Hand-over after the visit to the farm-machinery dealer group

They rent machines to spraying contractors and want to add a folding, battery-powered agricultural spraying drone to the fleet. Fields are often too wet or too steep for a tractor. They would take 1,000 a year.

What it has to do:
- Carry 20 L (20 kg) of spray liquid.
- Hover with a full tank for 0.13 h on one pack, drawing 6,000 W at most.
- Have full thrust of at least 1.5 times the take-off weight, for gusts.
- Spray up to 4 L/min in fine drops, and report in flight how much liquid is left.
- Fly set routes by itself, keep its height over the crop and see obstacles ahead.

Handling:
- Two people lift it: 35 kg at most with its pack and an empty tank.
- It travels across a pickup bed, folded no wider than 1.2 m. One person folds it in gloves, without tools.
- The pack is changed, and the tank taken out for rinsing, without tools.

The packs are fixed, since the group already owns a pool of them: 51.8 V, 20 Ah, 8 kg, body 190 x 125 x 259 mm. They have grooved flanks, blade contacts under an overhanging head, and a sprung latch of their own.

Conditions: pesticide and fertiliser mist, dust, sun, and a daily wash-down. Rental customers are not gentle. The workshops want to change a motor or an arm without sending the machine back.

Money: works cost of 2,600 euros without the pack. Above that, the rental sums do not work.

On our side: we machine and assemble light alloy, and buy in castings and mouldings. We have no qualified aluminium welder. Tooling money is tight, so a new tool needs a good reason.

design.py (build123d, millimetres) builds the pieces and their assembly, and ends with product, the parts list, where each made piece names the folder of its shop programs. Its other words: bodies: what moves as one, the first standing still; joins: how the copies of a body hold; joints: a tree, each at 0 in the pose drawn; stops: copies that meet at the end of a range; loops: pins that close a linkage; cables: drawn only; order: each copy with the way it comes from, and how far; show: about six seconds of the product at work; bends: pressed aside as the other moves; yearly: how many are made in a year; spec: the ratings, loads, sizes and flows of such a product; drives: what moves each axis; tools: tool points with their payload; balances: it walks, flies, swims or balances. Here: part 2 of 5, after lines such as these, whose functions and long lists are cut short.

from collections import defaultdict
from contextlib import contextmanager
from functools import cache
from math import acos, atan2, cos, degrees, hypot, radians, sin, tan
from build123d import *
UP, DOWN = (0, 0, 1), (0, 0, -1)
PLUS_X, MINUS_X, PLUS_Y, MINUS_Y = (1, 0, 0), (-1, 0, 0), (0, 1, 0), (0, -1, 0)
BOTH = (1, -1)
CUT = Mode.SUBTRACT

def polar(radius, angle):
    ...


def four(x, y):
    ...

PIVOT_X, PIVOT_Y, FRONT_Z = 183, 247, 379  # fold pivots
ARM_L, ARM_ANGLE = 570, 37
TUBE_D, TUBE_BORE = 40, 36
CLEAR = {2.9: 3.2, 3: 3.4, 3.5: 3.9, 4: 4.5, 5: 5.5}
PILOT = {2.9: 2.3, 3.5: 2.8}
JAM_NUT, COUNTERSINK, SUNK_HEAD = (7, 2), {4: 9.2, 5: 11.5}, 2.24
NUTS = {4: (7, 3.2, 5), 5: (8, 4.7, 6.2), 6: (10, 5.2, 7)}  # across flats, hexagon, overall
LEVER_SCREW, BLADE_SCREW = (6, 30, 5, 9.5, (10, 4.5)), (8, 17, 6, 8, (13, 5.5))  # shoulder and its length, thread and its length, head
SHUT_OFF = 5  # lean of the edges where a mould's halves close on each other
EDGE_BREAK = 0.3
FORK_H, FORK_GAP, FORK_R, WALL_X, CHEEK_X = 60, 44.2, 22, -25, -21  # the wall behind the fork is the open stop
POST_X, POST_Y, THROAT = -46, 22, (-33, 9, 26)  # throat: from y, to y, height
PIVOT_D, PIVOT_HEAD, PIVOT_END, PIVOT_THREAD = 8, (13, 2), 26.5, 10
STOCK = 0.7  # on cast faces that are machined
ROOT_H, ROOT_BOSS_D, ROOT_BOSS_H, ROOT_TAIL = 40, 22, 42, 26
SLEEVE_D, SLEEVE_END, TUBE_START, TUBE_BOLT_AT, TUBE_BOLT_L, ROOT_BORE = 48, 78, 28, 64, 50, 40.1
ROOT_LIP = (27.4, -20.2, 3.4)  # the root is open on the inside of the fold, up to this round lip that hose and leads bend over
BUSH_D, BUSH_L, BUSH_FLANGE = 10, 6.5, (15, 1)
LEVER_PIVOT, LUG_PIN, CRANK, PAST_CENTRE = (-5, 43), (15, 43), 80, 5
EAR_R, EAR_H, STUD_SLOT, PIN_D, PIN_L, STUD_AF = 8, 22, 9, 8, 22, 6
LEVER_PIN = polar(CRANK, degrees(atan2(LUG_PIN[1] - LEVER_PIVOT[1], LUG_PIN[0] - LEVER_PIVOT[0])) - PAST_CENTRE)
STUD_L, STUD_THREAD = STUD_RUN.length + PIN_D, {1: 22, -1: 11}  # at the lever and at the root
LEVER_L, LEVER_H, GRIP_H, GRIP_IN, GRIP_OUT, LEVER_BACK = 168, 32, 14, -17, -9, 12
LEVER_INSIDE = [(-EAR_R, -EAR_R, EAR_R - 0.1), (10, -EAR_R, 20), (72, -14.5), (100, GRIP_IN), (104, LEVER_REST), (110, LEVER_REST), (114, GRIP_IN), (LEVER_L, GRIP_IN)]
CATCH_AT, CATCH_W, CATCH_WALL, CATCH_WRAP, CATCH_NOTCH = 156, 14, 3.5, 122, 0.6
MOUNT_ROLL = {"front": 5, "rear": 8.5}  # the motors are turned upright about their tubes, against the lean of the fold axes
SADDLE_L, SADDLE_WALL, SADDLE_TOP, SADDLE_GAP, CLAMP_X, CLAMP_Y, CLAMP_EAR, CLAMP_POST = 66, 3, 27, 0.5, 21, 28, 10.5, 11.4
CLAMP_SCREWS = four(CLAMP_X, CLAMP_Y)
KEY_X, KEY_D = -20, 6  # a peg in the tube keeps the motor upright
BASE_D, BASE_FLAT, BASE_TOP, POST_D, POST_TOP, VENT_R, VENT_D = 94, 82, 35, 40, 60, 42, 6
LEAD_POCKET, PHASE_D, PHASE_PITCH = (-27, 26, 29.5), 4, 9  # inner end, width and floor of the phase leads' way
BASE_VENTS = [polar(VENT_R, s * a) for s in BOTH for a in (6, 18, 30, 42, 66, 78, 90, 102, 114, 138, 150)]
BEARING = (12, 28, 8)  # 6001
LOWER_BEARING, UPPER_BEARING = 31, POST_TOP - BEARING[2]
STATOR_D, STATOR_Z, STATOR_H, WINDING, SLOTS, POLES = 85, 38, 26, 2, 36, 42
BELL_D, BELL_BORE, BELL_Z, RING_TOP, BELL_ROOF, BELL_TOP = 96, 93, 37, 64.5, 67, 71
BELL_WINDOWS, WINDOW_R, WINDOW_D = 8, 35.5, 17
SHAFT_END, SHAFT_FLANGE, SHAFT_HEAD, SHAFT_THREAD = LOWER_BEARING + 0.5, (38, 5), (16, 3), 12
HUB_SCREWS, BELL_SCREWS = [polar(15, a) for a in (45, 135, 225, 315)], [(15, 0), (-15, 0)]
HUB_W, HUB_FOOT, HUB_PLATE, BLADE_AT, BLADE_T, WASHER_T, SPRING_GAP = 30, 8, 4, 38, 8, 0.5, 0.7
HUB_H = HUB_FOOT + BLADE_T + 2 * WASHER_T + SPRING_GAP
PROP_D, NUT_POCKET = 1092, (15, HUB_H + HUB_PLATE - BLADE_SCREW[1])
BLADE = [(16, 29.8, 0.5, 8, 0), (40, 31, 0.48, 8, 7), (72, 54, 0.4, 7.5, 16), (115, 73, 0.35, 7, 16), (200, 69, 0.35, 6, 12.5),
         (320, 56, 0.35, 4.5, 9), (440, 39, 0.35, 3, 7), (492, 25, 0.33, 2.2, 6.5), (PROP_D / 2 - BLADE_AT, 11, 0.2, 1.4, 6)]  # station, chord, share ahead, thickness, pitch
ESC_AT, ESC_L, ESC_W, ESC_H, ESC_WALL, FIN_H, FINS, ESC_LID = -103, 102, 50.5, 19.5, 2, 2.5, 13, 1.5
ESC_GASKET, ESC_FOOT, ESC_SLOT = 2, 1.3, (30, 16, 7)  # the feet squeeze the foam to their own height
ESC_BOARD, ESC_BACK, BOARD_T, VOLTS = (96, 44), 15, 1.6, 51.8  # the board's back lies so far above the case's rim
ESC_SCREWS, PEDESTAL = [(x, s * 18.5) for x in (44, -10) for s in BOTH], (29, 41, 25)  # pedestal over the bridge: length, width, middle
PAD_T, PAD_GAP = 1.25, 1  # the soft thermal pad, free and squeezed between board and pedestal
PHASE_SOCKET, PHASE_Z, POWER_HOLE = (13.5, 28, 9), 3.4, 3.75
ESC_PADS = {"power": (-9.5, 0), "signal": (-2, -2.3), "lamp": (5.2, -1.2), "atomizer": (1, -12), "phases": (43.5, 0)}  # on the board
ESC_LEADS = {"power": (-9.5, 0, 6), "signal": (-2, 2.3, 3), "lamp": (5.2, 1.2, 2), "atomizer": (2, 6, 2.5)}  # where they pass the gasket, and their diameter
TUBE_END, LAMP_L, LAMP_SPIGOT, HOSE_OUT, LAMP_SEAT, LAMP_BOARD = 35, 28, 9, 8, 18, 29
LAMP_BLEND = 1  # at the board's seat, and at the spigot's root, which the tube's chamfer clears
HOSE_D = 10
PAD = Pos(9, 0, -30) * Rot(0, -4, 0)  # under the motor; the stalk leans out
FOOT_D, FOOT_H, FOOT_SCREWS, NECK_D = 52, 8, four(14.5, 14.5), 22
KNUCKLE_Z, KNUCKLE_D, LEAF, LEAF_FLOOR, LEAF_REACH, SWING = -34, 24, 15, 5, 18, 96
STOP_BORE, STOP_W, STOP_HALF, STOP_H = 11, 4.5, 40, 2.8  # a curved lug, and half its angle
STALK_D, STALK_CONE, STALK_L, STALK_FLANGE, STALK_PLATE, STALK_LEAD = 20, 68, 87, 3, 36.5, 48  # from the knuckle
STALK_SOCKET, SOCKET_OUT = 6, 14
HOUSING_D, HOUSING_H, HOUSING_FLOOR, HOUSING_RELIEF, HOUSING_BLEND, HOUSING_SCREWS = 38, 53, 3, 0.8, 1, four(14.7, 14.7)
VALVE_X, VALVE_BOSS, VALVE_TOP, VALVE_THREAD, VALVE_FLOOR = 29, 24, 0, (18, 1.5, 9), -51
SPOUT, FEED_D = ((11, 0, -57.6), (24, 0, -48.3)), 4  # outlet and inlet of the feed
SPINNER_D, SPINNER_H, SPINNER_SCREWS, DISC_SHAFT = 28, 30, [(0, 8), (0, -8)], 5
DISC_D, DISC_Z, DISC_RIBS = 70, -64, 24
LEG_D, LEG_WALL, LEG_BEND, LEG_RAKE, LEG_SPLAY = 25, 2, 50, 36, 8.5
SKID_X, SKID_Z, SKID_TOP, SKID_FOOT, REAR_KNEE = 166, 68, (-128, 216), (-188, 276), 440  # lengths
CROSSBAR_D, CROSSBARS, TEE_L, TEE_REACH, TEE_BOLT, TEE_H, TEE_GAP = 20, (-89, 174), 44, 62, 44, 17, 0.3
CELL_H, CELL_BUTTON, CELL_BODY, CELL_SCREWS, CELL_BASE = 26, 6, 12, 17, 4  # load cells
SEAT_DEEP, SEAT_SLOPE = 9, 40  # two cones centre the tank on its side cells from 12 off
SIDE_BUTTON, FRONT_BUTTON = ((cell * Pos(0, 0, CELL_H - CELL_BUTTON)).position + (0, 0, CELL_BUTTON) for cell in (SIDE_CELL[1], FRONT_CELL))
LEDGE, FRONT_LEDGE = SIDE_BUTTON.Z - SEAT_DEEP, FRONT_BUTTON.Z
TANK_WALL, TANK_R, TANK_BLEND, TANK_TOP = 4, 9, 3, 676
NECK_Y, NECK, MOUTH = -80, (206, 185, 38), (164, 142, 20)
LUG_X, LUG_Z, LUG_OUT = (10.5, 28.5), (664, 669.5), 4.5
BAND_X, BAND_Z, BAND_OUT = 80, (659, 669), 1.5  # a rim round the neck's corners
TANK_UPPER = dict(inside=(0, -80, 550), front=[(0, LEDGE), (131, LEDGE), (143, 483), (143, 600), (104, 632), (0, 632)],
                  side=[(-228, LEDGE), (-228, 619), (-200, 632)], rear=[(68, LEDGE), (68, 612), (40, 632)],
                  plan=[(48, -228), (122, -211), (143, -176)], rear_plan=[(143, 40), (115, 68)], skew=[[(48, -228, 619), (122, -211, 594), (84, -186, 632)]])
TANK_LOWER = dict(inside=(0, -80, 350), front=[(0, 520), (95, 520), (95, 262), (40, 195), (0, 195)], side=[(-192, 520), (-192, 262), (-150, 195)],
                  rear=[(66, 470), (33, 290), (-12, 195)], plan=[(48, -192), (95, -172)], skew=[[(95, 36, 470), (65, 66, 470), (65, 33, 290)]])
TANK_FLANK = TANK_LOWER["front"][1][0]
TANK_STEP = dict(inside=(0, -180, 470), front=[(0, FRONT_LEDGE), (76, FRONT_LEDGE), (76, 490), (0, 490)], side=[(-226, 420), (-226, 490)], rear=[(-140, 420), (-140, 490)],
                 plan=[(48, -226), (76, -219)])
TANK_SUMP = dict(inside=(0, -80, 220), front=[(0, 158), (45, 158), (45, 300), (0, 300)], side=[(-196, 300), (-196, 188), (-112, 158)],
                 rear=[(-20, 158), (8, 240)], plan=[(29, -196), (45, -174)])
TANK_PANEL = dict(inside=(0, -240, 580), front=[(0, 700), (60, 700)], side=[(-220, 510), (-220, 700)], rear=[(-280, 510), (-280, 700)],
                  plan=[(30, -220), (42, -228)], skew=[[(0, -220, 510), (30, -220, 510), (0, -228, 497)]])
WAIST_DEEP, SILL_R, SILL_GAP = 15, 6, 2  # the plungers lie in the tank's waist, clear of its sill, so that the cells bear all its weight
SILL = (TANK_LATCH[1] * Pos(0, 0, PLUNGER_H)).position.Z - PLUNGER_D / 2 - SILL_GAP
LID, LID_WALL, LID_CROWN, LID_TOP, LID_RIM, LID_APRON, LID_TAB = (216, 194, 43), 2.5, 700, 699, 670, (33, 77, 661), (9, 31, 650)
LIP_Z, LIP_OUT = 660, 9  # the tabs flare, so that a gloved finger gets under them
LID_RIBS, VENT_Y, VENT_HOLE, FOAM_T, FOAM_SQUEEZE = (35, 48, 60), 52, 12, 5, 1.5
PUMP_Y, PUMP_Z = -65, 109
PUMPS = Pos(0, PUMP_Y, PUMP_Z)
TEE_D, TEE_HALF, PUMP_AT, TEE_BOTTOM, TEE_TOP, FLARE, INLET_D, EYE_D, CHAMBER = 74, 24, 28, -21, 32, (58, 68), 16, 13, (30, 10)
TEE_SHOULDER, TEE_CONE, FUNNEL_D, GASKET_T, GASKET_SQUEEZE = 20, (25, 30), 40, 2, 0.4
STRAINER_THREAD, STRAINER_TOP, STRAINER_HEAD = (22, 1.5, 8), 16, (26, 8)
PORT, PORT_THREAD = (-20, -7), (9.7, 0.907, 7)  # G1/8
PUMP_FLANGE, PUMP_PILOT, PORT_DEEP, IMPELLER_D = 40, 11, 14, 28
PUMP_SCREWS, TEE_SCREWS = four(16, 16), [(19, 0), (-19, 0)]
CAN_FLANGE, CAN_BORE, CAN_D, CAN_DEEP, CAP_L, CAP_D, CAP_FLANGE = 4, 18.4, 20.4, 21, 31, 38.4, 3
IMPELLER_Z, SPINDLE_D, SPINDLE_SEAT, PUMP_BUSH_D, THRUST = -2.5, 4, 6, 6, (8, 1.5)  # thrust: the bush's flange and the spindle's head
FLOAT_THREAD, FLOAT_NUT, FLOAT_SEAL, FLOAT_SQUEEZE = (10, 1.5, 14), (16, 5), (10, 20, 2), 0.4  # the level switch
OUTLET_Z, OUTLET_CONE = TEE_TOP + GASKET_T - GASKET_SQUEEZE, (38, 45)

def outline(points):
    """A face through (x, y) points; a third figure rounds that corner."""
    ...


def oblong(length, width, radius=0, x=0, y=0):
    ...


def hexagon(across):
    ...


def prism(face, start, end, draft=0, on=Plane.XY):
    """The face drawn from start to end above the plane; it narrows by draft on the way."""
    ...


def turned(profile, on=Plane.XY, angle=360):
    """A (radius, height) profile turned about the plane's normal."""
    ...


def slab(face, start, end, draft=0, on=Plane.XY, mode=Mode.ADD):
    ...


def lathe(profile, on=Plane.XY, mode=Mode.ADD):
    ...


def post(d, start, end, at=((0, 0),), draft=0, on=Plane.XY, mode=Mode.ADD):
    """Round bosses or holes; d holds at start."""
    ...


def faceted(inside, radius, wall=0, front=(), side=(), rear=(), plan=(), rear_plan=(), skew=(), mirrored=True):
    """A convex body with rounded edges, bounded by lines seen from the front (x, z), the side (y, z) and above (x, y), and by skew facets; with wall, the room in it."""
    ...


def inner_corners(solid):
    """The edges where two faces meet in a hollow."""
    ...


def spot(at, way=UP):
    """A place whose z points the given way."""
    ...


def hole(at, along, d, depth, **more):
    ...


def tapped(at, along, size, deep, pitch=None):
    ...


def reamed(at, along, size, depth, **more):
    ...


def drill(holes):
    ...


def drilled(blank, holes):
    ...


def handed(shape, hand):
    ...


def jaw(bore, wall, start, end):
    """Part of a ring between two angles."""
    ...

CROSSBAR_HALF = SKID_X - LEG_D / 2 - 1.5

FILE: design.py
def crossbar_holes():
    return [hole((s * (SKID_X - TEE_BOLT), 0, CROSSBAR_D / 2), DOWN, CLEAR[4], CROSSBAR_D + 1) for s in BOTH]


@cache
def make_crossbar():
    with BuildPart() as bar:
        post(CROSSBAR_D, -CROSSBAR_HALF, CROSSBAR_HALF, on=Plane.YZ)
        post(CROSSBAR_D - 2 * LEG_WALL, -CROSSBAR_HALF, CROSSBAR_HALF, on=Plane.YZ, mode=CUT)
        drill(crossbar_holes())
    return bar.part


TEE_BOLTS, TEE_SEATS = [(0, 0), (-TEE_BOLT, 0)], (LEG_D / 2 + 1.5, CROSSBAR_D / 2 + 1.5)


@cache
def make_tee_half():
    with BuildPart() as half:
        lathe([(0, -TEE_L / 2 - 0.6), (LEG_D / 2 + 3, -TEE_L / 2), (LEG_D / 2 + 3, TEE_L / 2), (0, TEE_L / 2 + 0.6)], on=Plane.XZ)
        lathe([(0, -TEE_REACH - 0.6), (CROSSBAR_D / 2 + 2.5, -TEE_REACH), (CROSSBAR_D / 2 + 2.5, -34), (CROSSBAR_D / 2 + 4.5, -24), (CROSSBAR_D / 2 + 4.5, 0), (0, 0)], on=Plane.YZ)
        post(12.5, 9, TEE_H, TEE_BOLTS, 2)
        for bolt, seat in zip(TEE_BOLTS, TEE_SEATS):  # takes the head in one half, and holds the nut in the other
            slab(Pos(bolt) * hexagon(NUTS[4][0] + 0.4), TEE_H, seat, 1, mode=CUT)
        post(LEG_D, -TEE_L, TEE_L, on=Plane.XZ, mode=CUT)
        post(CROSSBAR_D, -TEE_REACH - 2, 0, on=Plane.YZ, mode=CUT)
        post(CLEAR[4] + 0.2, TEE_H, 0, TEE_BOLTS, 0.5, mode=CUT)
        split(bisect_by=Plane.XY.offset(TEE_GAP))
    return half.part


# ================================================================ arm root and toggle lock
HEEL = [tuple((Rot(0, 0, -ARM_ANGLE) * Pos(WALL_X, y)).position)[:2] for y in (POST_Y - 1, THROAT[1] + 2)]
TAIL_END, STUD_FLOOR, ROOT_WAY = 6, 36, 34


def fold_window():
    x, y, r = ROOT_LIP
    return prism(oblong(x - 1, 32, x=(x - 1) / 2, y=-24), -ROOT_TAIL / 2, ROOT_TAIL / 2) - turned([(0, -20), (r, -20), (r, 20), (0, 20)], Plane((x, y, 0)))


def tail_rooms():
    """The gap that the cables pass, their way into the sleeve, and the slot for the stud."""
    return [prism(oblong(70, 90, x=TAIL_END - 35), -ROOT_TAIL / 2, ROOT_TAIL / 2), prism(oblong(ROOT_WAY, ROOT_TAIL, 6), TAIL_END, TAIL_END + 4, on=Plane.YZ),
            fold_window(), prism(oblong(60, 20, x=10, y=STUD_FLOOR + 10), -STUD_SLOT / 2, STUD_SLOT / 2)]


def sleeve_room():
    way, bore, floor, beyond = ROOT_WAY / 2, ROOT_BORE / 2 - STOCK, TUBE_START + STOCK, SLEEVE_END + 30
    return turned([(0, TAIL_END + 4), (way, TAIL_END + 4), (way, floor), (bore, floor), (bore, beyond), (0, beyond)], Plane.YZ)


@cache
def root_casting():
    r = SLEEVE_D / 2
    with BuildPart() as root:
        slab(outline([(30, -r + 1), (30, r - 1), (6, r), *HEEL, (-22, 10, 6), (-22, -r + 1, 21)]), -ROOT_H / 2, ROOT_H / 2)
        lathe([(0, FORK_R + 3), (r - 2.5, FORK_R + 3), (r, FORK_R + 9), (r, SLEEVE_END - 8), (r - 1.5, SLEEVE_END), (0, SLEEVE_END)], on=Plane.YZ)
        post(ROOT_BOSS_D, -ROOT_BOSS_H / 2 - STOCK, ROOT_BOSS_H / 2 + STOCK)
        post(12, -TUBE_BOLT_L / 2, TUBE_BOLT_L / 2, [(TUBE_BOLT_AT, 0)])
        post(2 * EAR_R, -EAR_H / 2, EAR_H / 2, [LUG_PIN])
        slab(outline([(LUG_PIN[0] - 7.5, 20), (36, 20), (LUG_PIN[0] + 7.5, LUG_PIN[1]), (LUG_PIN[0] - 7.5, LUG_PIN[1])]), -EAR_H / 2, EAR_H / 2)
        add([*tail_rooms(), sleeve_room()], mode=CUT)
    return root.part


def root_holes():
    return [reamed((0, 0, ROOT_H), DOWN, BUSH_D, 2 * ROOT_H), reamed((*LUG_PIN, EAR_H / 2), DOWN, PIN_D, EAR_H + 2),
            tapped((TUBE_BOLT_AT, 0, -TUBE_BOLT_L / 2), UP, 4, 7), hole((TUBE_BOLT_AT, 0, TUBE_BOLT_L / 2), DOWN, CLEAR[4], 8, countersink=COUNTERSINK[4])]


@cache
def make_arm_root():
    with BuildPart() as root:
        add(root_casting())
        for s in BOTH:
            post(ROOT_BOSS_D + 1, s * ROOT_BOSS_H / 2, s * ROOT_H, mode=CUT)
        lathe([(0, TUBE_START), (ROOT_BORE / 2, TUBE_START), (ROOT_BORE / 2, SLEEVE_END - 0.5), (ROOT_BORE / 2 + 0.5, SLEEVE_END), (0, SLEEVE_END)], on=Plane.YZ, mode=CUT)
        drill(root_holes())
    return root.part


@cache
def make_pivot_bush():
    with BuildPart() as bush:
        post(BUSH_D, -BUSH_L, 0)
        post(BUSH_FLANGE[0], 0, BUSH_FLANGE[1])
        post(PIVOT_D + 0.02, -BUSH_L, BUSH_FLANGE[1], mode=CUT)
    return bush.part


def mount_roll(arm):
    end, side = arm.split()
    return MOUNT_ROLL[end] * (1 if side == "right" else -1)


@cache
def make_arm_tube(roll):
    """Roll-wrapped carbon, sold cut, chamfered and drilled. The cross screw's hole is turned against the peg's, and so sets the motor upright."""
    bore, end = TUBE_BORE / 2, ARM_L + TUBE_END
    with BuildPart() as tube:
        lathe([(bore, TUBE_START), (TUBE_D / 2, TUBE_START), (TUBE_D / 2, end), (bore + LAMP_BLEND, end), (bore, end - LAMP_BLEND)], on=Plane.YZ)
        post(CLEAR[4], -TUBE_D, TUBE_D, [(TUBE_BOLT_AT, 0)], on=Plane(Rot(-roll, 0, 0)), mode=CUT)
        post(KEY_D + 0.1, -TUBE_D, 0, [(ARM_L + KEY_X, 0)], mode=CUT)
        slab(oblong(*ESC_SLOT, x=ARM_L + ESC_AT), 0, TUBE_D, mode=CUT)  # leads up to the controller
    return tube.part


def lever_pockets():
    """The channel that takes the corner's ear, the root's lug and the stud."""
    side = prism(outline([(-12, -30), (88, -30), (88, -2.5), (83, -1), (34, LEVER_BACK - 2.7), (-12, LEVER_BACK - 2.7)]), -LEVER_H, LEVER_H)
    wide, slim = EAR_H / 2 + 0.5, STUD_SLOT / 2
    return side & prism(outline([(-12, -wide), (52, -wide), (68, -slim), (88, -slim, 3), (88, slim, 3), (68, slim), (52, wide), (-12, wide)]), -20, 40, on=Plane.XZ)


@cache
def lever_casting():
    wide, slim = LEVER_H / 2, GRIP_H / 2
    with BuildPart() as lever:
        slab(outline([*LEVER_INSIDE, (LEVER_L, GRIP_OUT, 2), (108, GRIP_OUT, 20), (86, 1.5, 20), (34, LEVER_BACK, 20), (-EAR_R, LEVER_BACK, 10)]), -wide, wide)
        flank = [(-10, wide), (59, wide, 10), (74, PIN_L / 2), (87, PIN_L / 2), (100, slim, 10), (LEVER_L, slim, 3)]
        slab(outline([*flank, *((x, -y, *r) for x, y, *r in reversed(flank))]), -30, 30, on=Plane.XZ, mode=Mode.INTERSECT)
        add(lever_pockets(), mode=CUT)
        for s in BOTH:
            post(12.5, s * wide, s * LEVER_SCREW[1] / 2, mode=CUT)  # seats for the pivot's head and nut
        slab(oblong(CATCH_W + 0.4, 2 * CATCH_NOTCH, x=CATCH_AT, y=GRIP_OUT), -wide, wide, mode=CUT)  # the catch snaps in here
    return lever.part


def lever_holes():
    return [reamed((0, 0, LEVER_H / 2), DOWN, LEVER_SCREW[0] + 0.02, LEVER_H + 2), reamed((*LEVER_PIN, PIN_L / 2), DOWN, PIN_D, PIN_L + 2)]


@cache
def make_lock_lever():
    return drilled(lever_casting(), lever_holes())


CROSS_PIN = [(0, -PIN_L / 2), (PIN_D / 2 - 0.5, -PIN_L / 2), (PIN_D / 2 - 0.03, 0.5 - PIN_L / 2), (PIN_D / 2 - 0.03, PIN_L / 2 - 0.5), (PIN_D / 2 - 0.5, PIN_L / 2), (0, PIN_L / 2)]


def cross_pin_holes(pitch):
    return [tapped((PIN_D / 2, 0, 0), MINUS_X, 4, PIN_D + 2, pitch)]


@cache
def make_cross_pin(pitch):
    with BuildPart() as pin:
        lathe(CROSS_PIN)
        drill(cross_pin_holes(pitch))
    return pin.part


@cache
def make_lock_stud():
    """M4 x 0.5 at the root and M4 at the lever: one turn sets the toggle by 0.2."""
    half = STUD_L / 2
    with BuildPart() as stud:
        slab(hexagon(STUD_AF), STUD_THREAD[-1] - half, half - STUD_THREAD[1])
        lathe([(0, -half), (1.5, -half), (2, 0.5 - half), (2, half - 0.5), (1.5, half), (0, half)])
    return stud.part


@cache
def make_lever_catch():
    """Of hard TPU, 74 Shore D. It snaps over the lever's tip, and round the tube: the second catch. About the tube's axis."""
    inner, outer = LEVER_PIVOT[1] + GRIP_IN, LEVER_PIVOT[1] + GRIP_OUT - CATCH_NOTCH
    with BuildSketch() as profile:
        add(jaw(TUBE_D, CATCH_WALL, -CATCH_WRAP, CATCH_WRAP))
        add(outline([(20.5, -GRIP_H / 2 - 2), (outer + 2, -GRIP_H / 2 - 2, 2), (outer + 2, GRIP_H / 2 + 2, 2), (20.5, GRIP_H / 2 + 2)]))
    with BuildPart() as catch:
        slab(profile.face(), -CATCH_W / 2, CATCH_W / 2, 0.5)
        slab(oblong(outer - inner, GRIP_H, x=(inner + outer) / 2), CATCH_W / 2, -CATCH_W / 2, 0.5, mode=CUT)
    return catch.part


# ================================================================ motor mount and speed controller
def half_shell(length):
    """A solid round about the tube's axis, its ends drafted; seat_on_tube bores it and keeps the upper half."""
    lathe([(0, -length / 2 - 0.5), (TUBE_D / 2 + SADDLE_WALL, -length / 2), (TUBE_D / 2 + SADDLE_WALL, length / 2), (0, length / 2 + 0.5)], on=Plane.YZ)


def seat_on_tube(screws, high, draft):
    post(TUBE_D, -SADDLE_L, SADDLE_L, on=Plane.YZ, mode=CUT)
    post(CLEAR[4], high, SADDLE_GAP, screws, -draft, mode=CUT)
    split(bisect_by=Plane.XY.offset(SADDLE_GAP))


SADDLE_WINDOW = (34, 20, 4)


@cache
def make_saddle():
    """Stands on the tube and carries a motor or a speed controller."""
    with BuildPart() as saddle:
        slab(oblong(2 * CLAMP_X + 3.8, 34, 3), SADDLE_GAP, SADDLE_TOP, 1.2)
        for s in BOTH:
            slab(oblong(3.8, 2 * CLAMP_Y, x=s * CLAMP_X), SADDLE_GAP, SADDLE_TOP, 1.2)
        slab(oblong(2 * CLAMP_X - 1.6, 28.6, 1.5), SADDLE_TOP, 10, 3, mode=CUT)
        half_shell(SADDLE_L)
        post(CLAMP_POST, SADDLE_GAP, SADDLE_TOP, CLAMP_SCREWS, 1.2)
        slab(oblong(*SADDLE_WINDOW), SADDLE_TOP, 10, 3, mode=CUT)
        seat_on_tube(CLAMP_SCREWS, SADDLE_TOP, 1.9)
    return saddle.part


def clamp_ears(x):
    post(CLAMP_POST, SADDLE_GAP, CLAMP_EAR, [(x, CLAMP_Y), (x, -CLAMP_Y)], 1.6)
    slab(oblong(5, 2 * CLAMP_Y, x=x), SADDLE_GAP, CLAMP_EAR - 0.5, 1.6)


PAD_ABOVE = Plane(Rot(180, 0, 0) * PAD)  # the pad, in the lower saddle as it is cast: upside down


@cache
def lower_saddle_casting():
    bosses = [tuple(PAD_ABOVE.from_local_coords((x, y, 4)))[:2] for x, y in FOOT_SCREWS]
    with BuildPart() as saddle:
        slab(oblong(32, 32, x=PAD.position.X + 0.3), 8, 34, 1.3)
        slab(oblong(27.4, 27.4, x=PAD.position.X + 0.3), 34, 8, 2.8, mode=CUT)
        post(7.4, 8, 34, bosses, 1.4)
        split(bisect_by=PAD_ABOVE)
        half_shell(SADDLE_L)
        for s in BOTH:
            clamp_ears(s * CLAMP_X)
        seat_on_tube(CLAMP_SCREWS, CLAMP_EAR, 3.1)
        post(KEY_D, TUBE_D / 2 + 0.5, TUBE_BORE / 2, [(KEY_X, 0)], 3)
    return saddle.part


def lower_saddle_holes():
    return [hole(PAD_ABOVE.from_local_coords((x, y, 0)), PAD_ABOVE.z_dir, PILOT[2.9], 9) for x, y in FOOT_SCREWS]


@cache
def make_lower_saddle():
    return drilled(lower_saddle_casting(), lower_saddle_holes())


@cache
def make_strap():
    with BuildPart() as strap:
        half_shell(14)
        clamp_ears(0)
        seat_on_tube([(0, CLAMP_Y), (0, -CLAMP_Y)], CLAMP_EAR, 0.6)
    return strap.part


def phase_notch():
    """The phase socket is bedded in here."""
    _, width, high = PHASE_SOCKET
    return prism(oblong(20, width + 1, x=ESC_L / 2 + 5), 0, high, 3)


@cache
def esc_room():
    """Under the roof stand a pedestal over the bridge, and the board's bosses, tied to the walls."""
    (length, _, middle), roof = PEDESTAL, ESC_H - ESC_WALL
    with BuildPart() as room:
        slab(oblong(ESC_L - 2 * ESC_WALL, ESC_W - 2 * ESC_WALL, 1.5), 0, roof, 2.5)
        slab(oblong(length + 0.6, ESC_W, x=middle), roof, ESC_BACK + PAD_GAP, 8, mode=CUT)
        for x, y in ESC_SCREWS:
            longer = 4 if x > middle else 0
            slab(oblong(7 + longer, 11, 2, x + longer / 2, y + (2 if y > 0 else -2)), roof, ESC_BACK, 6, mode=CUT)
    return room.part


@cache
def esc_case_casting():
    with BuildPart() as case:
        slab(oblong(ESC_L, ESC_W, 4), 0, ESC_H, 1.5)
        fillet(case.edges().group_by(Axis.Z)[-1], 1.5)
        post(10, 0, 7, CLAMP_SCREWS, 2)
        post(7, 0, -ESC_FOOT, CLAMP_SCREWS, 5)
        for x, y in CLAMP_SCREWS:
            slab(oblong(6, 8, x=x, y=y * 0.87), 0, 6.5, 2)
        with GridLocations(7.4, 1, FINS, 1):
            slab(oblong(3, ESC_W - 6, 1), ESC_H - 0.5, ESC_H + FIN_H, 5)
        post(7, ESC_H - 0.5, ESC_H + FIN_H, ESC_SCREWS, 5)
        add([esc_room(), phase_notch()], mode=CUT)
    return case.part


def esc_case_holes():
    return [tapped((x, y, 7), DOWN, 4, 10) for x, y in CLAMP_SCREWS] + [hole((x, y, ESC_BACK), UP, PILOT[2.9], 5.4) for x, y in ESC_SCREWS]


@cache
def make_esc_case():
    return drilled(esc_case_casting(), esc_case_holes())


@cache
def esc_lid_outline():
    with BuildSketch() as lid:
        add(oblong(ESC_L, ESC_W, 4))
        for s in BOTH:
            add(oblong(11, 2 * CLAMP_Y + 11, 5, x=s * CLAMP_X))
        add(oblong(*ESC_SLOT), mode=CUT)
        with Locations(*CLAMP_SCREWS):
            Circle(CLEAR[4] / 2, mode=CUT)
    return lid.face()


@cache
def esc_gasket_outline():
    """Closed-cell EPDM: it seals the case's rim, and grips each lead where it comes through the lid."""
    with BuildSketch() as gasket:
        add(oblong(ESC_L, ESC_W, 4))
        with Locations(*CLAMP_SCREWS):
            Circle(3.6, mode=CUT)
        for x, y, d in ESC_LEADS.values():
            with Locations((x, y)):
                Circle(0.45 * d, mode=CUT)
    return gasket.face()


@cache
def make_plate(face, thickness):
    with BuildPart() as plate:
        slab(face(), 0, thickness)
    return plate.part


LEAD_PADS = [(ESC_PADS["power"][0], s * 4.2) for s in BOTH]
PHASE_PADS = [(ESC_PADS["phases"][0], k * PHASE_PITCH) for k in (1, 0, -1)]


@cache
def make_controller_board():
    with BuildPart() as board:
        slab(oblong(*ESC_BOARD, 2), 0, BOARD_T)
        post(CLEAR[2.9], 0, BOARD_T, ESC_SCREWS, mode=CUT)
        post(POWER_HOLE, 0, BOARD_T, LEAD_PADS + PHASE_PADS, mode=CUT)  # the supply's cores and the socket's pins are soldered in here
    return board.part


@cache
def make_phase_socket():
    """In the case's axes. The motor's three bullet plugs push into its face, so a motor is changed without opening the case."""
    length, width, high = PHASE_SOCKET
    face = ESC_L / 2 + 0.5
    with BuildPart() as socket:
        slab(oblong(length, width + 0.9, x=face - length / 2), 0, high, 3)
        post(POWER_HOLE - 0.1, high, ESC_BACK + 1, PHASE_PADS)
        post(PHASE_D, face - 10, face, [(y, PHASE_Z) for _, y in PHASE_PADS], on=Plane.YZ, mode=CUT)
    return socket.part


@cache
def make_block(length, width, high):
    with BuildPart() as block:
        slab(oblong(length, width, 2), 0, high)
    return block.part


@cache
def lamp_cap_moulding():
    """z outward from the tube's end."""
    r, spigot = TUBE_D / 2, TUBE_BORE / 2 - 0.05
    with BuildPart() as cap:
        lathe([(spigot - 1.8, -LAMP_SPIGOT), (spigot - 0.15, -LAMP_SPIGOT), (spigot, 0, LAMP_BLEND), (r - 0.5, 0), (r - 1.5, LAMP_L - 7, 3), (10, LAMP_L - 1, 15), (0, LAMP_L),
               (0, LAMP_L - 2.5), (9, LAMP_L - 3.5, 10), (13.2, LAMP_SEAT + 2.5, 2), (13.4, LAMP_SEAT), (15.6, LAMP_SEAT, LAMP_BLEND)])
        with PolarLocations(r - 1.2, 12):
            slab(oblong(2.8, 2.6, 0.6), 0, LAMP_L - 9, 1)
    return cap.part


def lamp_cap_holes():
    return [hole((-TUBE_D / 2 - 1, 0, HOSE_OUT), PLUS_X, HOSE_D + 4, 9)]


@cache
def make_lamp_cap():
    return drilled(lamp_cap_moulding(), lamp_cap_holes())


@cache
def make_lamp_board():
    with BuildPart() as board:
        post(LAMP_BOARD, 0, BOARD_T)
    return board.part


# ================================================================ motor and propeller
SEAT_R = BEARING[1] / 2 - 0.01  # the outer rings are pressed in
BASE_PROFILE = [(SEAT_R + 0.4, SADDLE_TOP), (BASE_FLAT / 2, SADDLE_TOP), (BASE_D / 2, BASE_TOP - 2.5),
                (BASE_D / 2, BASE_TOP - EDGE_BREAK), (BASE_D / 2 - EDGE_BREAK, BASE_TOP), (POST_D / 2 + 3, BASE_TOP),
                (POST_D / 2 + 3, STATOR_Z), (POST_D / 2, STATOR_Z), (POST_D / 2, POST_TOP - 0.5), (POST_D / 2 - 0.5, POST_TOP), (SEAT_R + 0.4, POST_TOP), (SEAT_R, POST_TOP - 0.4),
                (SEAT_R, UPPER_BEARING), (12, UPPER_BEARING), (12, LOWER_BEARING + BEARING[2]), (SEAT_R, LOWER_BEARING + BEARING[2]), (SEAT_R, SADDLE_TOP + 0.4)]


@cache
def make_motor_base():
    with BuildPart() as base:
        lathe(BASE_PROFILE)
        post(VENT_D, SADDLE_TOP, BASE_TOP, BASE_VENTS, mode=CUT)
        post(VENT_D + 2 * EDGE_BREAK, BASE_TOP, BASE_TOP - 1, BASE_VENTS, 45, mode=CUT)
        slab(oblong(40, LEAD_POCKET[1], 4, x=LEAD_POCKET[0] - 20), LEAD_POCKET[2], BASE_TOP, mode=CUT)
        post(4, SADDLE_TOP, BASE_TOP, CLAMP_SCREWS, mode=CUT)
    return base.part

@cache
def make_stator():
    """Laminations on their hub, wound; the leads leave by a lug that keys it in the base."""
    r, step = STATOR_D / 2, 360 / SLOTS
    teeth = [polar(radius, step * (k + share)) for k in range(SLOTS) for radius, share in ((r - 3, -0.5), (r, -0.4), (r, 0.4))]
    with BuildPart() as stator:
        slab(outline(teeth), STATOR_Z, STATOR_Z + STATOR_H)
        lathe([(28, STATOR_Z - WINDING), (r - 4, STATOR_Z - WINDING), (r - 4, STATOR_Z + STATOR_H + WINDING), (28, STATOR_Z + STATOR_H + WINDING)])
        slab(oblong(5, LEAD_POCKET[1] - 0.6, 1, x=LEAD_POCKET[0] - 6), LEAD_POCKET[2] + 0.3, STATOR_Z)
        post(POST_D + 0.04, STATOR_Z, BELL_TOP, mode=CUT)
    return stator.part


@cache
def make_magnet_ring():
    r, step = STATOR_D / 2 + 0.5, 360 / POLES
    poles = [polar(radius, step * (k + share)) for k in range(POLES) for radius, share in ((r + 1.8, -0.5), (r + 0.1, -0.42), (r + 0.1, 0.42))]
    with BuildPart() as ring:
        post(BELL_BORE - 0.05, STATOR_Z - 0.5, RING_TOP)
        slab(outline(poles), STATOR_Z - 0.5, RING_TOP, mode=CUT)
    return ring.part


PILOT_R, BELL_STEP = SHAFT_HEAD[0] / 2, 44.5
BELL_PROFILE = [(PILOT_R, BELL_TOP), (BELL_D / 2 - 1.5, BELL_TOP), (BELL_D / 2, BELL_TOP - 1.5), (BELL_D / 2, BELL_Z + EDGE_BREAK), (BELL_D / 2 - EDGE_BREAK, BELL_Z),
                (BELL_BORE / 2 + 0.4, BELL_Z), (BELL_BORE / 2, BELL_Z + 0.4), (BELL_BORE / 2, RING_TOP), (BELL_STEP, RING_TOP), (BELL_STEP, BELL_ROOF), (PILOT_R, BELL_ROOF)]
WINDOWS = [polar(WINDOW_R, 360 * k / BELL_WINDOWS) for k in range(BELL_WINDOWS)]  # two of them take the blades' nuts


def bell_holes():
    return [hole((x, y, BELL_TOP), DOWN, CLEAR[4], BELL_TOP - BELL_ROOF + 1, countersink=COUNTERSINK[4]) for x, y in BELL_SCREWS]


@cache
def make_motor_bell():
    with BuildPart() as bell:
        lathe(BELL_PROFILE)
        post(WINDOW_D, BELL_ROOF, BELL_TOP, WINDOWS, mode=CUT)
        post(WINDOW_D + 2 * EDGE_BREAK, BELL_TOP, BELL_TOP - 1, WINDOWS, 45, mode=CUT)
        post(CLEAR[4], BELL_ROOF, BELL_TOP, HUB_SCREWS, mode=CUT)
        drill(bell_holes())
    return bell.part


SHAFT_R, SHAFT_PILOT, FLANGE_Z, SHAFT_TOP = BEARING[0] / 2 - 0.005, PILOT_R - 0.01, BELL_ROOF - SHAFT_FLANGE[1], BELL_TOP + SHAFT_HEAD[1]
SHAFT_PROFILE = [(0, SHAFT_END), (SHAFT_R - 0.4, SHAFT_END), (SHAFT_R, SHAFT_END + 0.4), (SHAFT_R, POST_TOP), (PILOT_R, POST_TOP), (PILOT_R, FLANGE_Z),
                 (SHAFT_FLANGE[0] / 2, FLANGE_Z), (SHAFT_FLANGE[0] / 2, BELL_ROOF), (SHAFT_PILOT, BELL_ROOF), (SHAFT_PILOT, SHAFT_TOP - 0.5), (SHAFT_PILOT - 0.5, SHAFT_TOP), (0, SHAFT_TOP)]


def shaft_holes():
    return [tapped((0, 0, SHAFT_END), UP, 5, SHAFT_THREAD), *(tapped((x, y, BELL_ROOF), DOWN, 4, SHAFT_FLANGE[1] + 1.5) for x, y in HUB_SCREWS + BELL_SCREWS)]


@cache
def make_motor_shaft():
    """The hub's screws pass the bell into its flange. It slides into the bearings, and the screw in its end clamps their inner rings and spacer."""
    with BuildPart() as shaft:
        lathe(SHAFT_PROFILE)
        drill(shaft_holes())
    return shaft.part


BLADE_BOLTS = [(BLADE_AT, 0), (-BLADE_AT, 0)]
ROOT_PLAY, FOLD_OVER = 0.3, 1  # room for a blade's moulded root, and the degrees that it lets the blade fold past square
HUB_BLOCK = 2 * (BLADE_AT - ROOT_PLAY) - HUB_W  # a folded blade lies against it
BOLT_HOLE = BLADE_SCREW[0] + 0.02


def hub_outline():
    return oblong(2 * BLADE_AT + HUB_W, HUB_W, HUB_W / 2 - 1)


@cache
def make_propeller_hub():
    with BuildPart() as hub:
        slab(hub_outline(), 0, HUB_FOOT)
        slab(oblong(HUB_BLOCK, HUB_W), HUB_FOOT, HUB_H)
        post(SHAFT_HEAD[0] + 0.05, 0, HUB_H, mode=CUT)  # pilots on the shaft's head
        post(CLEAR[4], 0, HUB_H, HUB_SCREWS, mode=CUT)
        post(BOLT_HOLE, 0, HUB_FOOT, BLADE_BOLTS, mode=CUT)
        post(NUT_POCKET[0], 0, NUT_POCKET[1], BLADE_BOLTS, mode=CUT)  # the lock nut is drawn tight on the bolt's shoulder
    return hub.part


@cache
def hub_plate_outline():
    with BuildSketch() as plate:
        add(oblong(2 * BLADE_AT + HUB_W, HUB_W + 4, HUB_W / 2))
        with Locations(*HUB_SCREWS):
            Circle(CLEAR[4] / 2, mode=CUT)
    return plate.face()


def hub_plate_holes():
    return [reamed((x, y, HUB_PLATE), DOWN, BOLT_HOLE, HUB_PLATE + 2) for x, y in BLADE_BOLTS]


@cache
def make_hub_plate():
    return drilled(make_plate(hub_plate_outline, HUB_PLATE), hub_plate_holes())


@cache
def make_blade(spin):
    """Along +x from its bolt; spin 1 turns anticlockwise, seen from above."""
    sections = []
    for k, (x, chord, ahead, thick, pitch) in enumerate(BLADE):
        camber = 0.03 * chord * min(k, 3) / 3
        skin = [(0, 0), (0.03, 0.45), (0.14, 0.85), (0.34, 1), (0.6, 0.82), (0.85, 0.42), (1, 0.08)]
        sides = [[Vector(0, (ahead - s) * chord, 4 * camber * s * (1 - s) + way * t * thick / 2).rotate(Axis.X, pitch) + (x, 0, 0) for s, t in skin] for way in BOTH]
        nose_round = Edge.make_spline(sides[0][:0:-1] + sides[1], parameters=list(range(13)))
        sections.append(Wire([nose_round, Edge.make_line(sides[1][-1], sides[0][-1])]))
    with BuildPart() as blade:
        add(Solid.make_loft(sections, ruled=True))
        slab(outline([(-14.9, -14.95, 14.8), (19, -14.95, 2), (19, 14.95, 2), (-14.9, 14.95, 14.8)]), -BLADE_T / 2, BLADE_T / 2)
        post(8.1, -BLADE_T, BLADE_T, mode=CUT)
    return blade.part if spin > 0 else blade.part.mirror(Plane.XZ)


# ================================================================ atomizer
def knuckle_leaf(on):
    """Half of the knuckle, on the plane's side; the plane's +y points to the neck. The other half swings in the room that is cut from the neck."""
    post(2 * LEAF_REACH, -LEAF - 1, 0, draft=1, on=on, mode=CUT)
    post(KNUCKLE_D, 0, LEAF, draft=1.5, on=on)
    slab(outline([(-7, 0), (7, 0), (7, LEAF_REACH + 1, 2), (-7, LEAF_REACH + 1, 2)]), 0, LEAF_FLOOR + 1, 1.5, on=on)
    post(KNUCKLE_D - 6, LEAF, LEAF_FLOOR, draft=1.5, on=on, mode=CUT)
    post(CLEAR[5] + 0.2, LEAF, 0, draft=0.5, on=on, mode=CUT)


FOOT_LEAF = Plane((0, 0, KNUCKLE_Z), x_dir=PLUS_Y, z_dir=PLUS_X)
STALK_LEAF = Plane((0, 0, 0), x_dir=PLUS_Y, z_dir=MINUS_X)


def gable(z, way):
    """All beyond a face that passes z at the screws, and is drafted both ways from the parting at x = 0."""
    rise = way * tan(radians(0.7))
    return prism(outline([(0, z + 14.6 * rise), (40, z - 25.4 * rise), (40, z + way * 20), (-40, z + way * 20), (-40, z - 25.4 * rise)]), -40, 40, on=Plane.XZ)


def foot_rooms():
    return [turned([(0, 0), (FOOT_D / 2 - 2.5, 0), (FOOT_D / 2 - 2.7, 3 - FOOT_H), (NECK_D / 2 - 2.3, 2.8 - FOOT_H), (NECK_D / 2 - 2.5, -13), (0, -13)]),
            prism(oblong(5.2, 10, 2.4, x=5), -13, -23, 1)]


@cache
def make_stalk_foot():
    with BuildPart() as foot:
        post(FOOT_D, 0, -FOOT_H - 1)
        add(gable(-FOOT_H, -1), mode=CUT)
        lathe([(0, 0), (NECK_D / 2, 0), (NECK_D / 2, -22), (0, -23)])
        knuckle_leaf(FOOT_LEAF)
        slab(jaw(STOP_BORE, STOP_W, -90 - STOP_HALF, -90 + STOP_HALF), 0, -STOP_H, on=FOOT_LEAF)  # runs in the stalk's slot
        add(foot_rooms(), mode=CUT)
        post(7, 2.5 - FOOT_H, 0, FOOT_SCREWS, 1)
        post(CLEAR[2.9] + 0.2, 0, -FOOT_H - 1, FOOT_SCREWS, 0.6, mode=CUT)
    return foot.part


def stalk_rooms():
    top = -LEAF_REACH - 3
    return [turned([(0, -STALK_L), (HOUSING_D / 2 - 2.5, -STALK_L), (HOUSING_D / 2 - 2.7, STALK_FLANGE - STALK_L - 0.5),
                    (STALK_D / 2 - 2.3, -STALK_CONE - 1), (STALK_D / 2 - 2.8, top), (0, top)]),
            prism(oblong(4.4, 8, 2.1, x=-4.4), top, -12, 0.6)]


@cache
def stalk_moulding():
    half = STALK_PLATE / 2
    flange = [(0, half), (half, half - 0.3, 3.2), (half, 0.3 - half, 3.2)]  # drafted from the parting
    with BuildPart() as stalk:
        slab(outline(flange + [(-x, -y, *r) for x, y, *r in flange]), -STALK_L, STALK_FLANGE + 1 - STALK_L)
        add(gable(STALK_FLANGE - STALK_L, 1), mode=CUT)
        lathe([(0, -11), (STALK_D / 2, -12), (STALK_D / 2, -STALK_CONE, 12), (half - 0.6, STALK_FLANGE - STALK_L), (half - 0.6, -STALK_L), (0, -STALK_L)])
        knuckle_leaf(STALK_LEAF)
        add(stalk_rooms(), mode=CUT)
        post(CLEAR[2.9], -STALK_L, STALK_FLANGE + 1 - STALK_L, HOUSING_SCREWS, mode=CUT)
        slab(jaw(STOP_BORE - 0.5, STOP_W + 0.5, 90 - SWING - STOP_HALF, 90 + STOP_HALF), 0, STOP_H + 0.2, on=STALK_LEAF, mode=CUT)
    return stalk.part


def stalk_holes():
    return [hole((0, -STALK_D / 2, -STALK_LEAD), PLUS_Y, STALK_SOCKET, 6)]  # for the socket of the motor's lead


@cache
def make_stalk():
    return drilled(stalk_moulding(), stalk_holes())


@cache
def make_stalk_socket():
    """In the stalk's axes: a sealed angled socket on the motor's pigtail. The arm's lead plugs in from above."""
    with BuildPart() as socket:
        post(STALK_SOCKET - 0.05, STALK_D / 2 - 3, SOCKET_OUT, [(0, -STALK_LEAD)], on=Plane.XZ)
        post(8, -STALK_LEAD - 4, -STALK_LEAD + 12, [(0, -SOCKET_OUT)])
    return socket.part


@cache
def atomizer_housing_moulding():
    valve, bore, floor = [(VALVE_X, 0)], HOUSING_D / 2 - 2, HOUSING_FLOOR - HOUSING_H
    with BuildPart() as housing:
        post(HOUSING_D - 1.6, -HOUSING_H, 0, draft=-1)
        post(5.4, -HOUSING_H, 0, HOUSING_SCREWS, -0.7)
        post(VALVE_BOSS, VALVE_TOP, -HOUSING_H, valve, 0.7)
        slab(oblong(10, 14, x=HOUSING_D / 2), VALVE_TOP, -HOUSING_H, 0.7)
        slab(outline([(SPOUT[0][0] - 2.3, SPOUT[0][2] + 3.2), (SPOUT[0][0] + 2.3, SPOUT[0][2] - 3.2), (24, -HOUSING_H), (24, 1 - HOUSING_H), (8, 1 - HOUSING_H)]), -3, 3, on=Plane.XZ)
        lathe([(0, 0), (bore, 0), (bore - 0.6, floor - HOUSING_RELIEF, HOUSING_BLEND), (SPINNER_D / 2 + HOUSING_RELIEF, floor - HOUSING_RELIEF, HOUSING_BLEND),
               (SPINNER_D / 2, floor), (0, floor)], mode=CUT)  # round the motor's seat the floor is as thin as the wall
        post(VALVE_THREAD[0] - VALVE_THREAD[1] - 0.2, VALVE_TOP, VALVE_FLOOR, valve, 0.5, mode=CUT)
        fillet(housing.edges(Select.LAST).group_by(Axis.Z)[0], HOUSING_BLEND)
        post(PILOT[2.9] + 0.1, 0, -12, HOUSING_SCREWS, 0.5, mode=CUT)
        post(CLEAR[3], -HOUSING_H, HOUSING_FLOOR - HOUSING_H, SPINNER_SCREWS, mode=CUT)
        post(DISC_SHAFT + 1, -HOUSING_H, HOUSING_FLOOR - HOUSING_H, mode=CUT)
    return housing.part


def atomizer_housing_holes():
    size, pitch, deep = VALVE_THREAD
    feed = Vector(SPOUT[1]) - SPOUT[0]
    return [hole((VALVE_X, 0, VALVE_TOP), DOWN, size - pitch, deep + 3 * pitch, tap=size, tap_depth=deep, pitch=pitch),
            hole(Vector(SPOUT[0]) - feed.normalized(), feed.normalized(), FEED_D, feed.length + 1)]


@cache
def make_atomizer_housing():
    return drilled(atomizer_housing_moulding(), atomizer_housing_holes())


@cache
def make_valve():
    """Anti-drip valve with a push-in inlet; z = 0 on its seat, where its own ring seals."""
    with BuildPart() as valve:
        lathe([(2, -26), (6.5, -26), (6.5, -7), (VALVE_THREAD[0] / 2, -7), (VALVE_THREAD[0] / 2, 0), (10.5, 0), (10.5, 2), (7.5, 3), (7.5, 14), (6.5, 14), (6.5, 16), (8, 16), (8, 18),
               (HOSE_D / 2, 18), (HOSE_D / 2, 4), (2, 4)])
    return valve.part


@cache
def make_atomizer_motor():
    with BuildPart() as motor:
        post(SPINNER_D, 0, SPINNER_H)
        post(DISC_SHAFT + 0.1, 0, 3, mode=CUT)
        post(16.6, 7, SPINNER_H - 3, mode=CUT)
        post(DISC_SHAFT + 0.1, 0, 7, mode=CUT)
        post(3, 0, 6, SPINNER_SCREWS, mode=CUT)
    return motor.part


DISC_SEAT, DISC_HUB, DISC_FLAT = DISC_Z + HOUSING_H - HOUSING_FLOOR + 5, 6, 1.6  # along the motor's shaft


@cache
def make_atomizer_rotor():
    with BuildPart() as rotor:
        post(16, 7.1, SPINNER_H - 3.1)
        post(DISC_SHAFT, DISC_SEAT, 8)
        post(4, DISC_SEAT - DISC_HUB - 5.5, DISC_SEAT)
        slab(oblong(2, 6, x=DISC_FLAT + 1), DISC_SEAT - DISC_HUB, DISC_SEAT, mode=CUT)
        slab(oblong(2, 6, x=DISC_FLAT + 1), DISC_SEAT - DISC_HUB - 5.5, DISC_SEAT - DISC_HUB, mode=CUT)
    return rotor.part


@cache
def make_atomizer_disc():
    """z = 0 on the face that the liquid runs over."""
    r = DISC_D / 2
    with BuildPart() as disc:
        lathe([(0, 5), (4, 5), (4.5, 0), (20, 0), (r, 1), (r, -0.2), (20, -2.2), (7, -2.2), (6, 5 - DISC_HUB), (0, 5 - DISC_HUB)])
        with PolarLocations(r - 8, DISC_RIBS):
            slab(oblong(14, 1.3), -0.5, 2.6, 2)  # ribs that tear the film into drops
        post(4.1, -3, 5, mode=CUT)
        slab(oblong(1, 4, x=DISC_FLAT + 0.55), 5 - DISC_HUB, 5)
    return disc.part


# ================================================================ tank and lid
def tank_seat(side, wall):
    """A cone that the load cell's button lies in."""
    low, centre = LEDGE - 1, SIDE_BUTTON.Z - CELL_BUTTON
    apex = centre + (CELL_BUTTON + wall) / cos(radians(SEAT_SLOPE))
    top = SIDE_BUTTON.Z + 0.5 + wall
    radii = [(apex - z) / tan(radians(SEAT_SLOPE)) for z in (low, top)]
    return turned([(0, low), (radii[0], low), (radii[1], top), (0, top)], Plane((side * SIDE_BUTTON.X, SIDE_BUTTON.Y, 0)))


def tank_waist(side, wall):
    """A groove under the ledge, whose sill the latch catches. It runs out at both ends, so that the mould draws off it."""
    flank, sill, roof = TANK_FLANK - wall, SILL - wall, LEDGE + wall
    floor, out, low, blend = flank - WAIST_DEEP, flank + TANK_R, SILL - TANK_R, TANK_BLEND + wall
    section = outline([(flank, low), (flank, sill, SILL_R - wall), (floor, sill, blend), (floor, roof, blend), (out, roof), (out, low)])
    return handed(prism(section, -PIVOT_Y, PIVOT_Y, on=Plane.XZ), side)


def neck_band(wall):
    length, width, corner = NECK
    out, low, high = BAND_OUT - wall, BAND_Z[0] + 0.8 * wall, BAND_Z[1] - 0.7 * wall
    plan = oblong(length + 2 * out, width + 2 * out, corner + out, y=NECK_Y)
    band = prism(plan, low, high) + ([prism(plan, low, low - 2.5, 40), prism(plan, high, high + 2.5, 40)] if wall else [])
    return band - prism(oblong(2 * BAND_X + 0.3 * wall, 400), 600, 700)


def tank_body(wall=0):
    """The tank's skin, or with wall the room in it."""
    length, width, corner = NECK
    neck = prism(oblong(length - 2 * wall, width - 2 * wall, corner - wall, y=NECK_Y), 600, TANK_TOP - wall)
    neck = neck.fillet(6 - wall, neck.edges().group_by(Axis.Z)[-1])
    slim, wide = (d / 2 - wall for d in FLARE)
    flare = [(wide - 0.15 * wall, OUTLET_Z + wall)] if wall else [(wide, OUTLET_Z), (wide, OUTLET_CONE[0])]
    outlet = turned([(0, OUTLET_Z + wall), *flare, (slim, OUTLET_CONE[1] - 0.3 * wall), (slim, 73), (0, 73)], Plane(PUMPS))
    with BuildPart() as tank:
        for shape in (TANK_UPPER, TANK_LOWER, TANK_STEP, TANK_SUMP):
            add(faceted(radius=TANK_R, wall=wall, **shape))
        add(faceted(radius=TANK_R, wall=-wall, **TANK_PANEL), mode=CUT)
        add([neck, outlet])
        fillet([edge for edge in inner_corners(tank.part) if edge.center().Z > PUMP_Z + OUTLET_CONE[1] + 1], TANK_BLEND + 0.75 * wall)
        add([tank_seat(side, wall) for side in BOTH], mode=CUT)
        add([tank_waist(side, wall) for side in BOTH], mode=CUT)
        add(neck_band(wall))
        hook = [(-1, LUG_Z[0]), (LUG_OUT, LUG_Z[0]), (LUG_OUT, LUG_Z[0] + 1.5), (-1, LUG_Z[1] + 1)]  # the lid's tabs snap under these
        dimple = [(-wall - 0.5, LUG_Z[0] - 0.5), (0.9 - wall, sum(LUG_Z) / 2), (-wall - 0.5, LUG_Z[1])]
        for x, y in four(sum(LUG_X) / 2, width / 2):
            slab(outline(dimple if wall else hook), (LUG_X[0] - LUG_X[1]) / 2, (LUG_X[1] - LUG_X[0]) / 2, on=Plane((x, NECK_Y + y, 0), x_dir=(0, y, 0), z_dir=(y, 0, 0)))
    return tank.part


FLOAT_AT = Vector(0, -20, 158) + (Vector(0, 8, 240) - (0, -20, 158)) * 0.3  # on the sump's back
FLOAT_WAY = Vector(0, 82, -28).normalized()
FLOAT_PLACE = spot(FLOAT_AT, FLOAT_WAY)


def tank_holes():
    return [hole(FLOAT_AT, -FLOAT_WAY, FLOAT_THREAD[0] + 0.5, TANK_WALL + 2), hole((0, PUMP_Y, PUMP_Z + OUTLET_Z), UP, 25, TANK_WALL + 2)]


@cache
def make_tank():
    with BuildPart() as tank:
        add(tank_body())
        add(tank_body(TANK_WALL), mode=CUT)
        slab(oblong(*MOUTH, y=NECK_Y), TANK_TOP - 2 * TANK_WALL, TANK_TOP, mode=CUT)
        drill(tank_holes())
    return tank.part


@cache
def make_level_switch():
    """z outward from its flange, which lies on a rubber washer inside the tank; a nut outside draws it tight."""
    d, _, length = FLOAT_THREAD
    with BuildPart() as switch:
        lathe([(0, -30), (7, -30), (7, -3), (FLOAT_SEAL[1] / 2, -3), (FLOAT_SEAL[1] / 2, 0), (d / 2, 0), (d / 2, length), (0, length)])
    return switch.part


def lid_body(wall=0):
    length, width, corner = LID
    body = prism(oblong(length - 2 * wall, width - 2 * wall, corner - wall), LID_TAB[2], LID_TOP, 0.7)
    return body & Solid.make_sphere(LID_CROWN - wall, Plane((0, 0, LID_TOP - LID_CROWN), x_dir=DOWN, z_dir=PLUS_X))


def lid_underside():
    """All that lies below the lid's stepped rim."""
    (_, paddle, low), lean = LID_TAB, tan(radians(SHUT_OFF))
    half = [(paddle - 4, low), (paddle - lean * (LUG_Z[0] - LIP_Z), LIP_Z), (paddle, LUG_Z[0]), (LID_APRON[0], LUG_Z[0]), (LID_APRON[0] + lean * (LUG_Z[0] - LID_APRON[2]), LID_APRON[2]),
            (LID_APRON[1], LID_APRON[2]), (LID_APRON[1] + 1, LID_RIM), (150, LID_RIM), (150, 600)]
    return prism(outline(half + [(-x, z) for x, z in reversed(half)]), -150, 150, on=Plane.XZ)


def lid_lip(side, under=False):
    """A tab's flared end; with under, the room for a finger below it."""
    wall, out, low = LID[1] / 2 - 0.12, LID[1] / 2 + LIP_OUT, LID_TAB[2]
    lower = [(wall - LID_WALL, LIP_Z), (out - 2, low)]
    rest = [(out - 2, low - 1), (wall - 5, low - 1), (wall - 5, LIP_Z)] if under else [(out, low), (out, low + 1.6), (wall - 0.5, LIP_Z + 1.8), (wall - LID_WALL + 0.5, LIP_Z + 1.8)]
    return prism(outline([(side * y, z) for y, z in lower + rest]), -LID_TAB[1] - 1, LID_TAB[1] + 1, on=Plane.YZ)


def lid_windows(side):
    """The two windows that free a tab, in the front or the back."""
    stem = LID_TAB[0]
    return [prism(outline([(s * x, z) for x, z in ((stem, LUG_Z[0]), (LID_APRON[0], LUG_Z[0]), (LID_APRON[0], LID_RIM), (stem + 2, LID_RIM), (stem + 2, 685), (stem, 685))]),
                  side * (NECK[1] / 2 - 1), side * 160, on=Plane.XZ) for s in BOTH]


@cache
def make_lid():
    length, width, corner = MOUTH
    with BuildPart() as lid:
        add(lid_body())
        for x, y in (p for x in LID_RIBS for p in four(x, LID[1] / 2 - 0.5)):
            slab(oblong(2.4, 3.4, 0, x, y), LID_APRON[2], 688, 0.7)
        add(lid_body(LID_WALL), mode=CUT)
        for grow, low in ((-1.5, TANK_TOP - 5), (14, TANK_TOP + FOAM_T - FOAM_SQUEEZE)):  # the spigot, and the rib that presses the gasket
            outer, inner = (oblong(length + more, width + more, corner + more / 2) for more in (grow, grow - 4))
            rib = prism(outer, LID_TOP, low, 0.5) - prism(inner, low, LID_TOP, 0.5)
            add(rib & lid_body(LID_WALL / 2))
        post(20, LID_TOP - 4.5, LID_TOP - 1, [(0, VENT_Y)], 3)
        post(VENT_HOLE, LID_TOP - 8, LID_TOP, [(0, VENT_Y)], mode=CUT)
        add([lid_lip(side) for side in BOTH])
        add([lid_underside(), *lid_windows(1), *lid_windows(-1), *(lid_lip(side, True) for side in BOTH)], mode=CUT)
    return lid.part


@cache
def lid_gasket_outline():
    """Closed-cell EPDM, stretched onto the lid's spigot."""
    length, width, corner = MOUTH
    return oblong(length + 22, width + 22, corner + 11) - oblong(length - 3, width - 3, corner - 1.5)


@cache
def make_plug(shank, deep, head, high):
    """A vent or a radar: a shank in its hole under a domed head."""
    with BuildPart() as plug:
        lathe([(0, -deep), (shank / 2, -deep), (shank / 2, 0), (head / 2, 0), (head / 2 - 0.5, high, high / 2), (0, high)])
    return plug.part


# ================================================================ pumps
STRAINER_BORE = STRAINER_THREAD[0] - STRAINER_THREAD[1]
TEE_PROFILE = [(TEE_D / 2, TEE_BOTTOM), (TEE_D / 2, TEE_SHOULDER), (FLARE[0] / 2, TEE_SHOULDER), (FLARE[0] / 2, TEE_CONE[0]), (FLARE[1] / 2, TEE_CONE[1]), (FLARE[1] / 2, TEE_TOP),
               (FUNNEL_D / 2, TEE_TOP), (INLET_D / 2, TEE_SHOULDER), (INLET_D / 2, STRAINER_TOP), (STRAINER_BORE / 2, STRAINER_TOP), (STRAINER_BORE / 2, TEE_BOTTOM + STRAINER_THREAD[2] + 2.5),
               (STRAINER_THREAD[0] / 2, TEE_BOTTOM + STRAINER_THREAD[2] + 2.5), (STRAINER_THREAD[0] / 2, TEE_BOTTOM)]
PUMP_FACES = [Rot(0, 0, turn) * Plane((0, -PUMP_AT, 0), x_dir=PLUS_X, z_dir=MINUS_Y).location for turn in (0, 180)]  # z outward, y up


def pump_tee_holes():
    size, pitch, deep = PORT_THREAD
    ports = [hole((s * TEE_HALF, s * PORT[0], PORT[1]), (-s, 0, 0), 8.8, PORT_DEEP, tap=size, tap_depth=deep, pitch=pitch) for s in BOTH]
    return ports + [hole((x, y, TEE_BOTTOM), UP, PILOT[3.5], 11) for x, y in TEE_SCREWS]


@cache
def make_pump_tee():
    with BuildPart() as tee:
        lathe(TEE_PROFILE)
        slab(oblong(90, 90) - oblong(2 * TEE_HALF, 2 * PUMP_AT), TEE_BOTTOM, TEE_SHOULDER, mode=CUT)
        post(EYE_D, -PUMP_AT, PUMP_AT, on=Plane.XZ, mode=CUT)
        for face in map(Plane, PUMP_FACES):
            post(CHAMBER[0], -CHAMBER[1], 0, on=face, mode=CUT)
            drill([hole(face.from_local_coords((x, y, 0)), -face.z_dir, PILOT[2.9], PUMP_PILOT) for x, y in PUMP_SCREWS])
        drill(pump_tee_holes())
    return tee.part


@cache
def make_strainer():
    """A cage on a screw plug with its own sealing ring. The liquid enters its top and leaves through the windows; the gauze in them is left out"""
    d, _, threaded = STRAINER_THREAD
    (head, high), top, ring, bore = STRAINER_HEAD, STRAINER_TOP - TEE_BOTTOM, STRAINER_BORE / 2 - 0.1, INLET_D / 2 - 0.5
    with BuildPart() as strainer:
        lathe([(0, -high), (head / 2 - 1, -high), (head / 2, 1 - high), (head / 2, 0), (d / 2, 0), (d / 2, threaded), (bore + 1, threaded), (bore + 1, top - 3), (ring, top - 3), (ring, top),
               (bore, top), (bore, 2), (0, 2)])
        for size in ((head, 9), (9, head)):
            slab(oblong(*size), threaded + 2, top - 5, mode=CUT)
        slab(hexagon(10), -high, -2, mode=CUT)
    return strainer.part


@cache
def make_pump_can():
    """Parts the wet rotor from the dry stator; z outward from the tee."""
    with BuildPart() as can:
        slab(oblong(PUMP_FLANGE, PUMP_FLANGE, 4), 0, CAN_FLANGE, 1)
        post(CAN_D + 0.3, CAN_FLANGE, CAN_DEEP + 1.5, draft=0.5)
        post(8.4, CAN_DEEP, CAN_DEEP + 8, draft=1)
        post(CAN_BORE + 0.3, 0, CAN_DEEP, draft=0.5, mode=CUT)
        post(SPINDLE_D + 0.06, CAN_DEEP, CAN_DEEP + SPINDLE_SEAT, mode=CUT)
        lathe([(15.8, 0), (18.1, 0), (18.05, 1.15), (15.85, 1.15)], mode=CUT)  # for the O-ring
        post(CLEAR[2.9], 0, CAN_FLANGE, PUMP_SCREWS, mode=CUT)
    return can.part


@cache
def make_pump_spindle():
    """Ceramic, bonded in the can; its head takes the impeller's thrust."""
    head = IMPELLER_Z - THRUST[1] - 0.1
    with BuildPart() as spindle:
        post(SPINDLE_D, head, CAN_DEEP + SPINDLE_SEAT)
        post(THRUST[0], head - THRUST[1], head)
    return spindle.part


@cache
def make_pump_bush():
    """Carbon: it runs in the liquid, and bears running dry."""
    with BuildPart() as bush:
        post(PUMP_BUSH_D + 0.04, IMPELLER_Z, CAN_DEEP - 0.2)
        post(THRUST[0], IMPELLER_Z - THRUST[1], IMPELLER_Z)
        post(SPINDLE_D + 0.04, IMPELLER_Z - THRUST[1], CAN_DEEP, mode=CUT)
    return bush.part
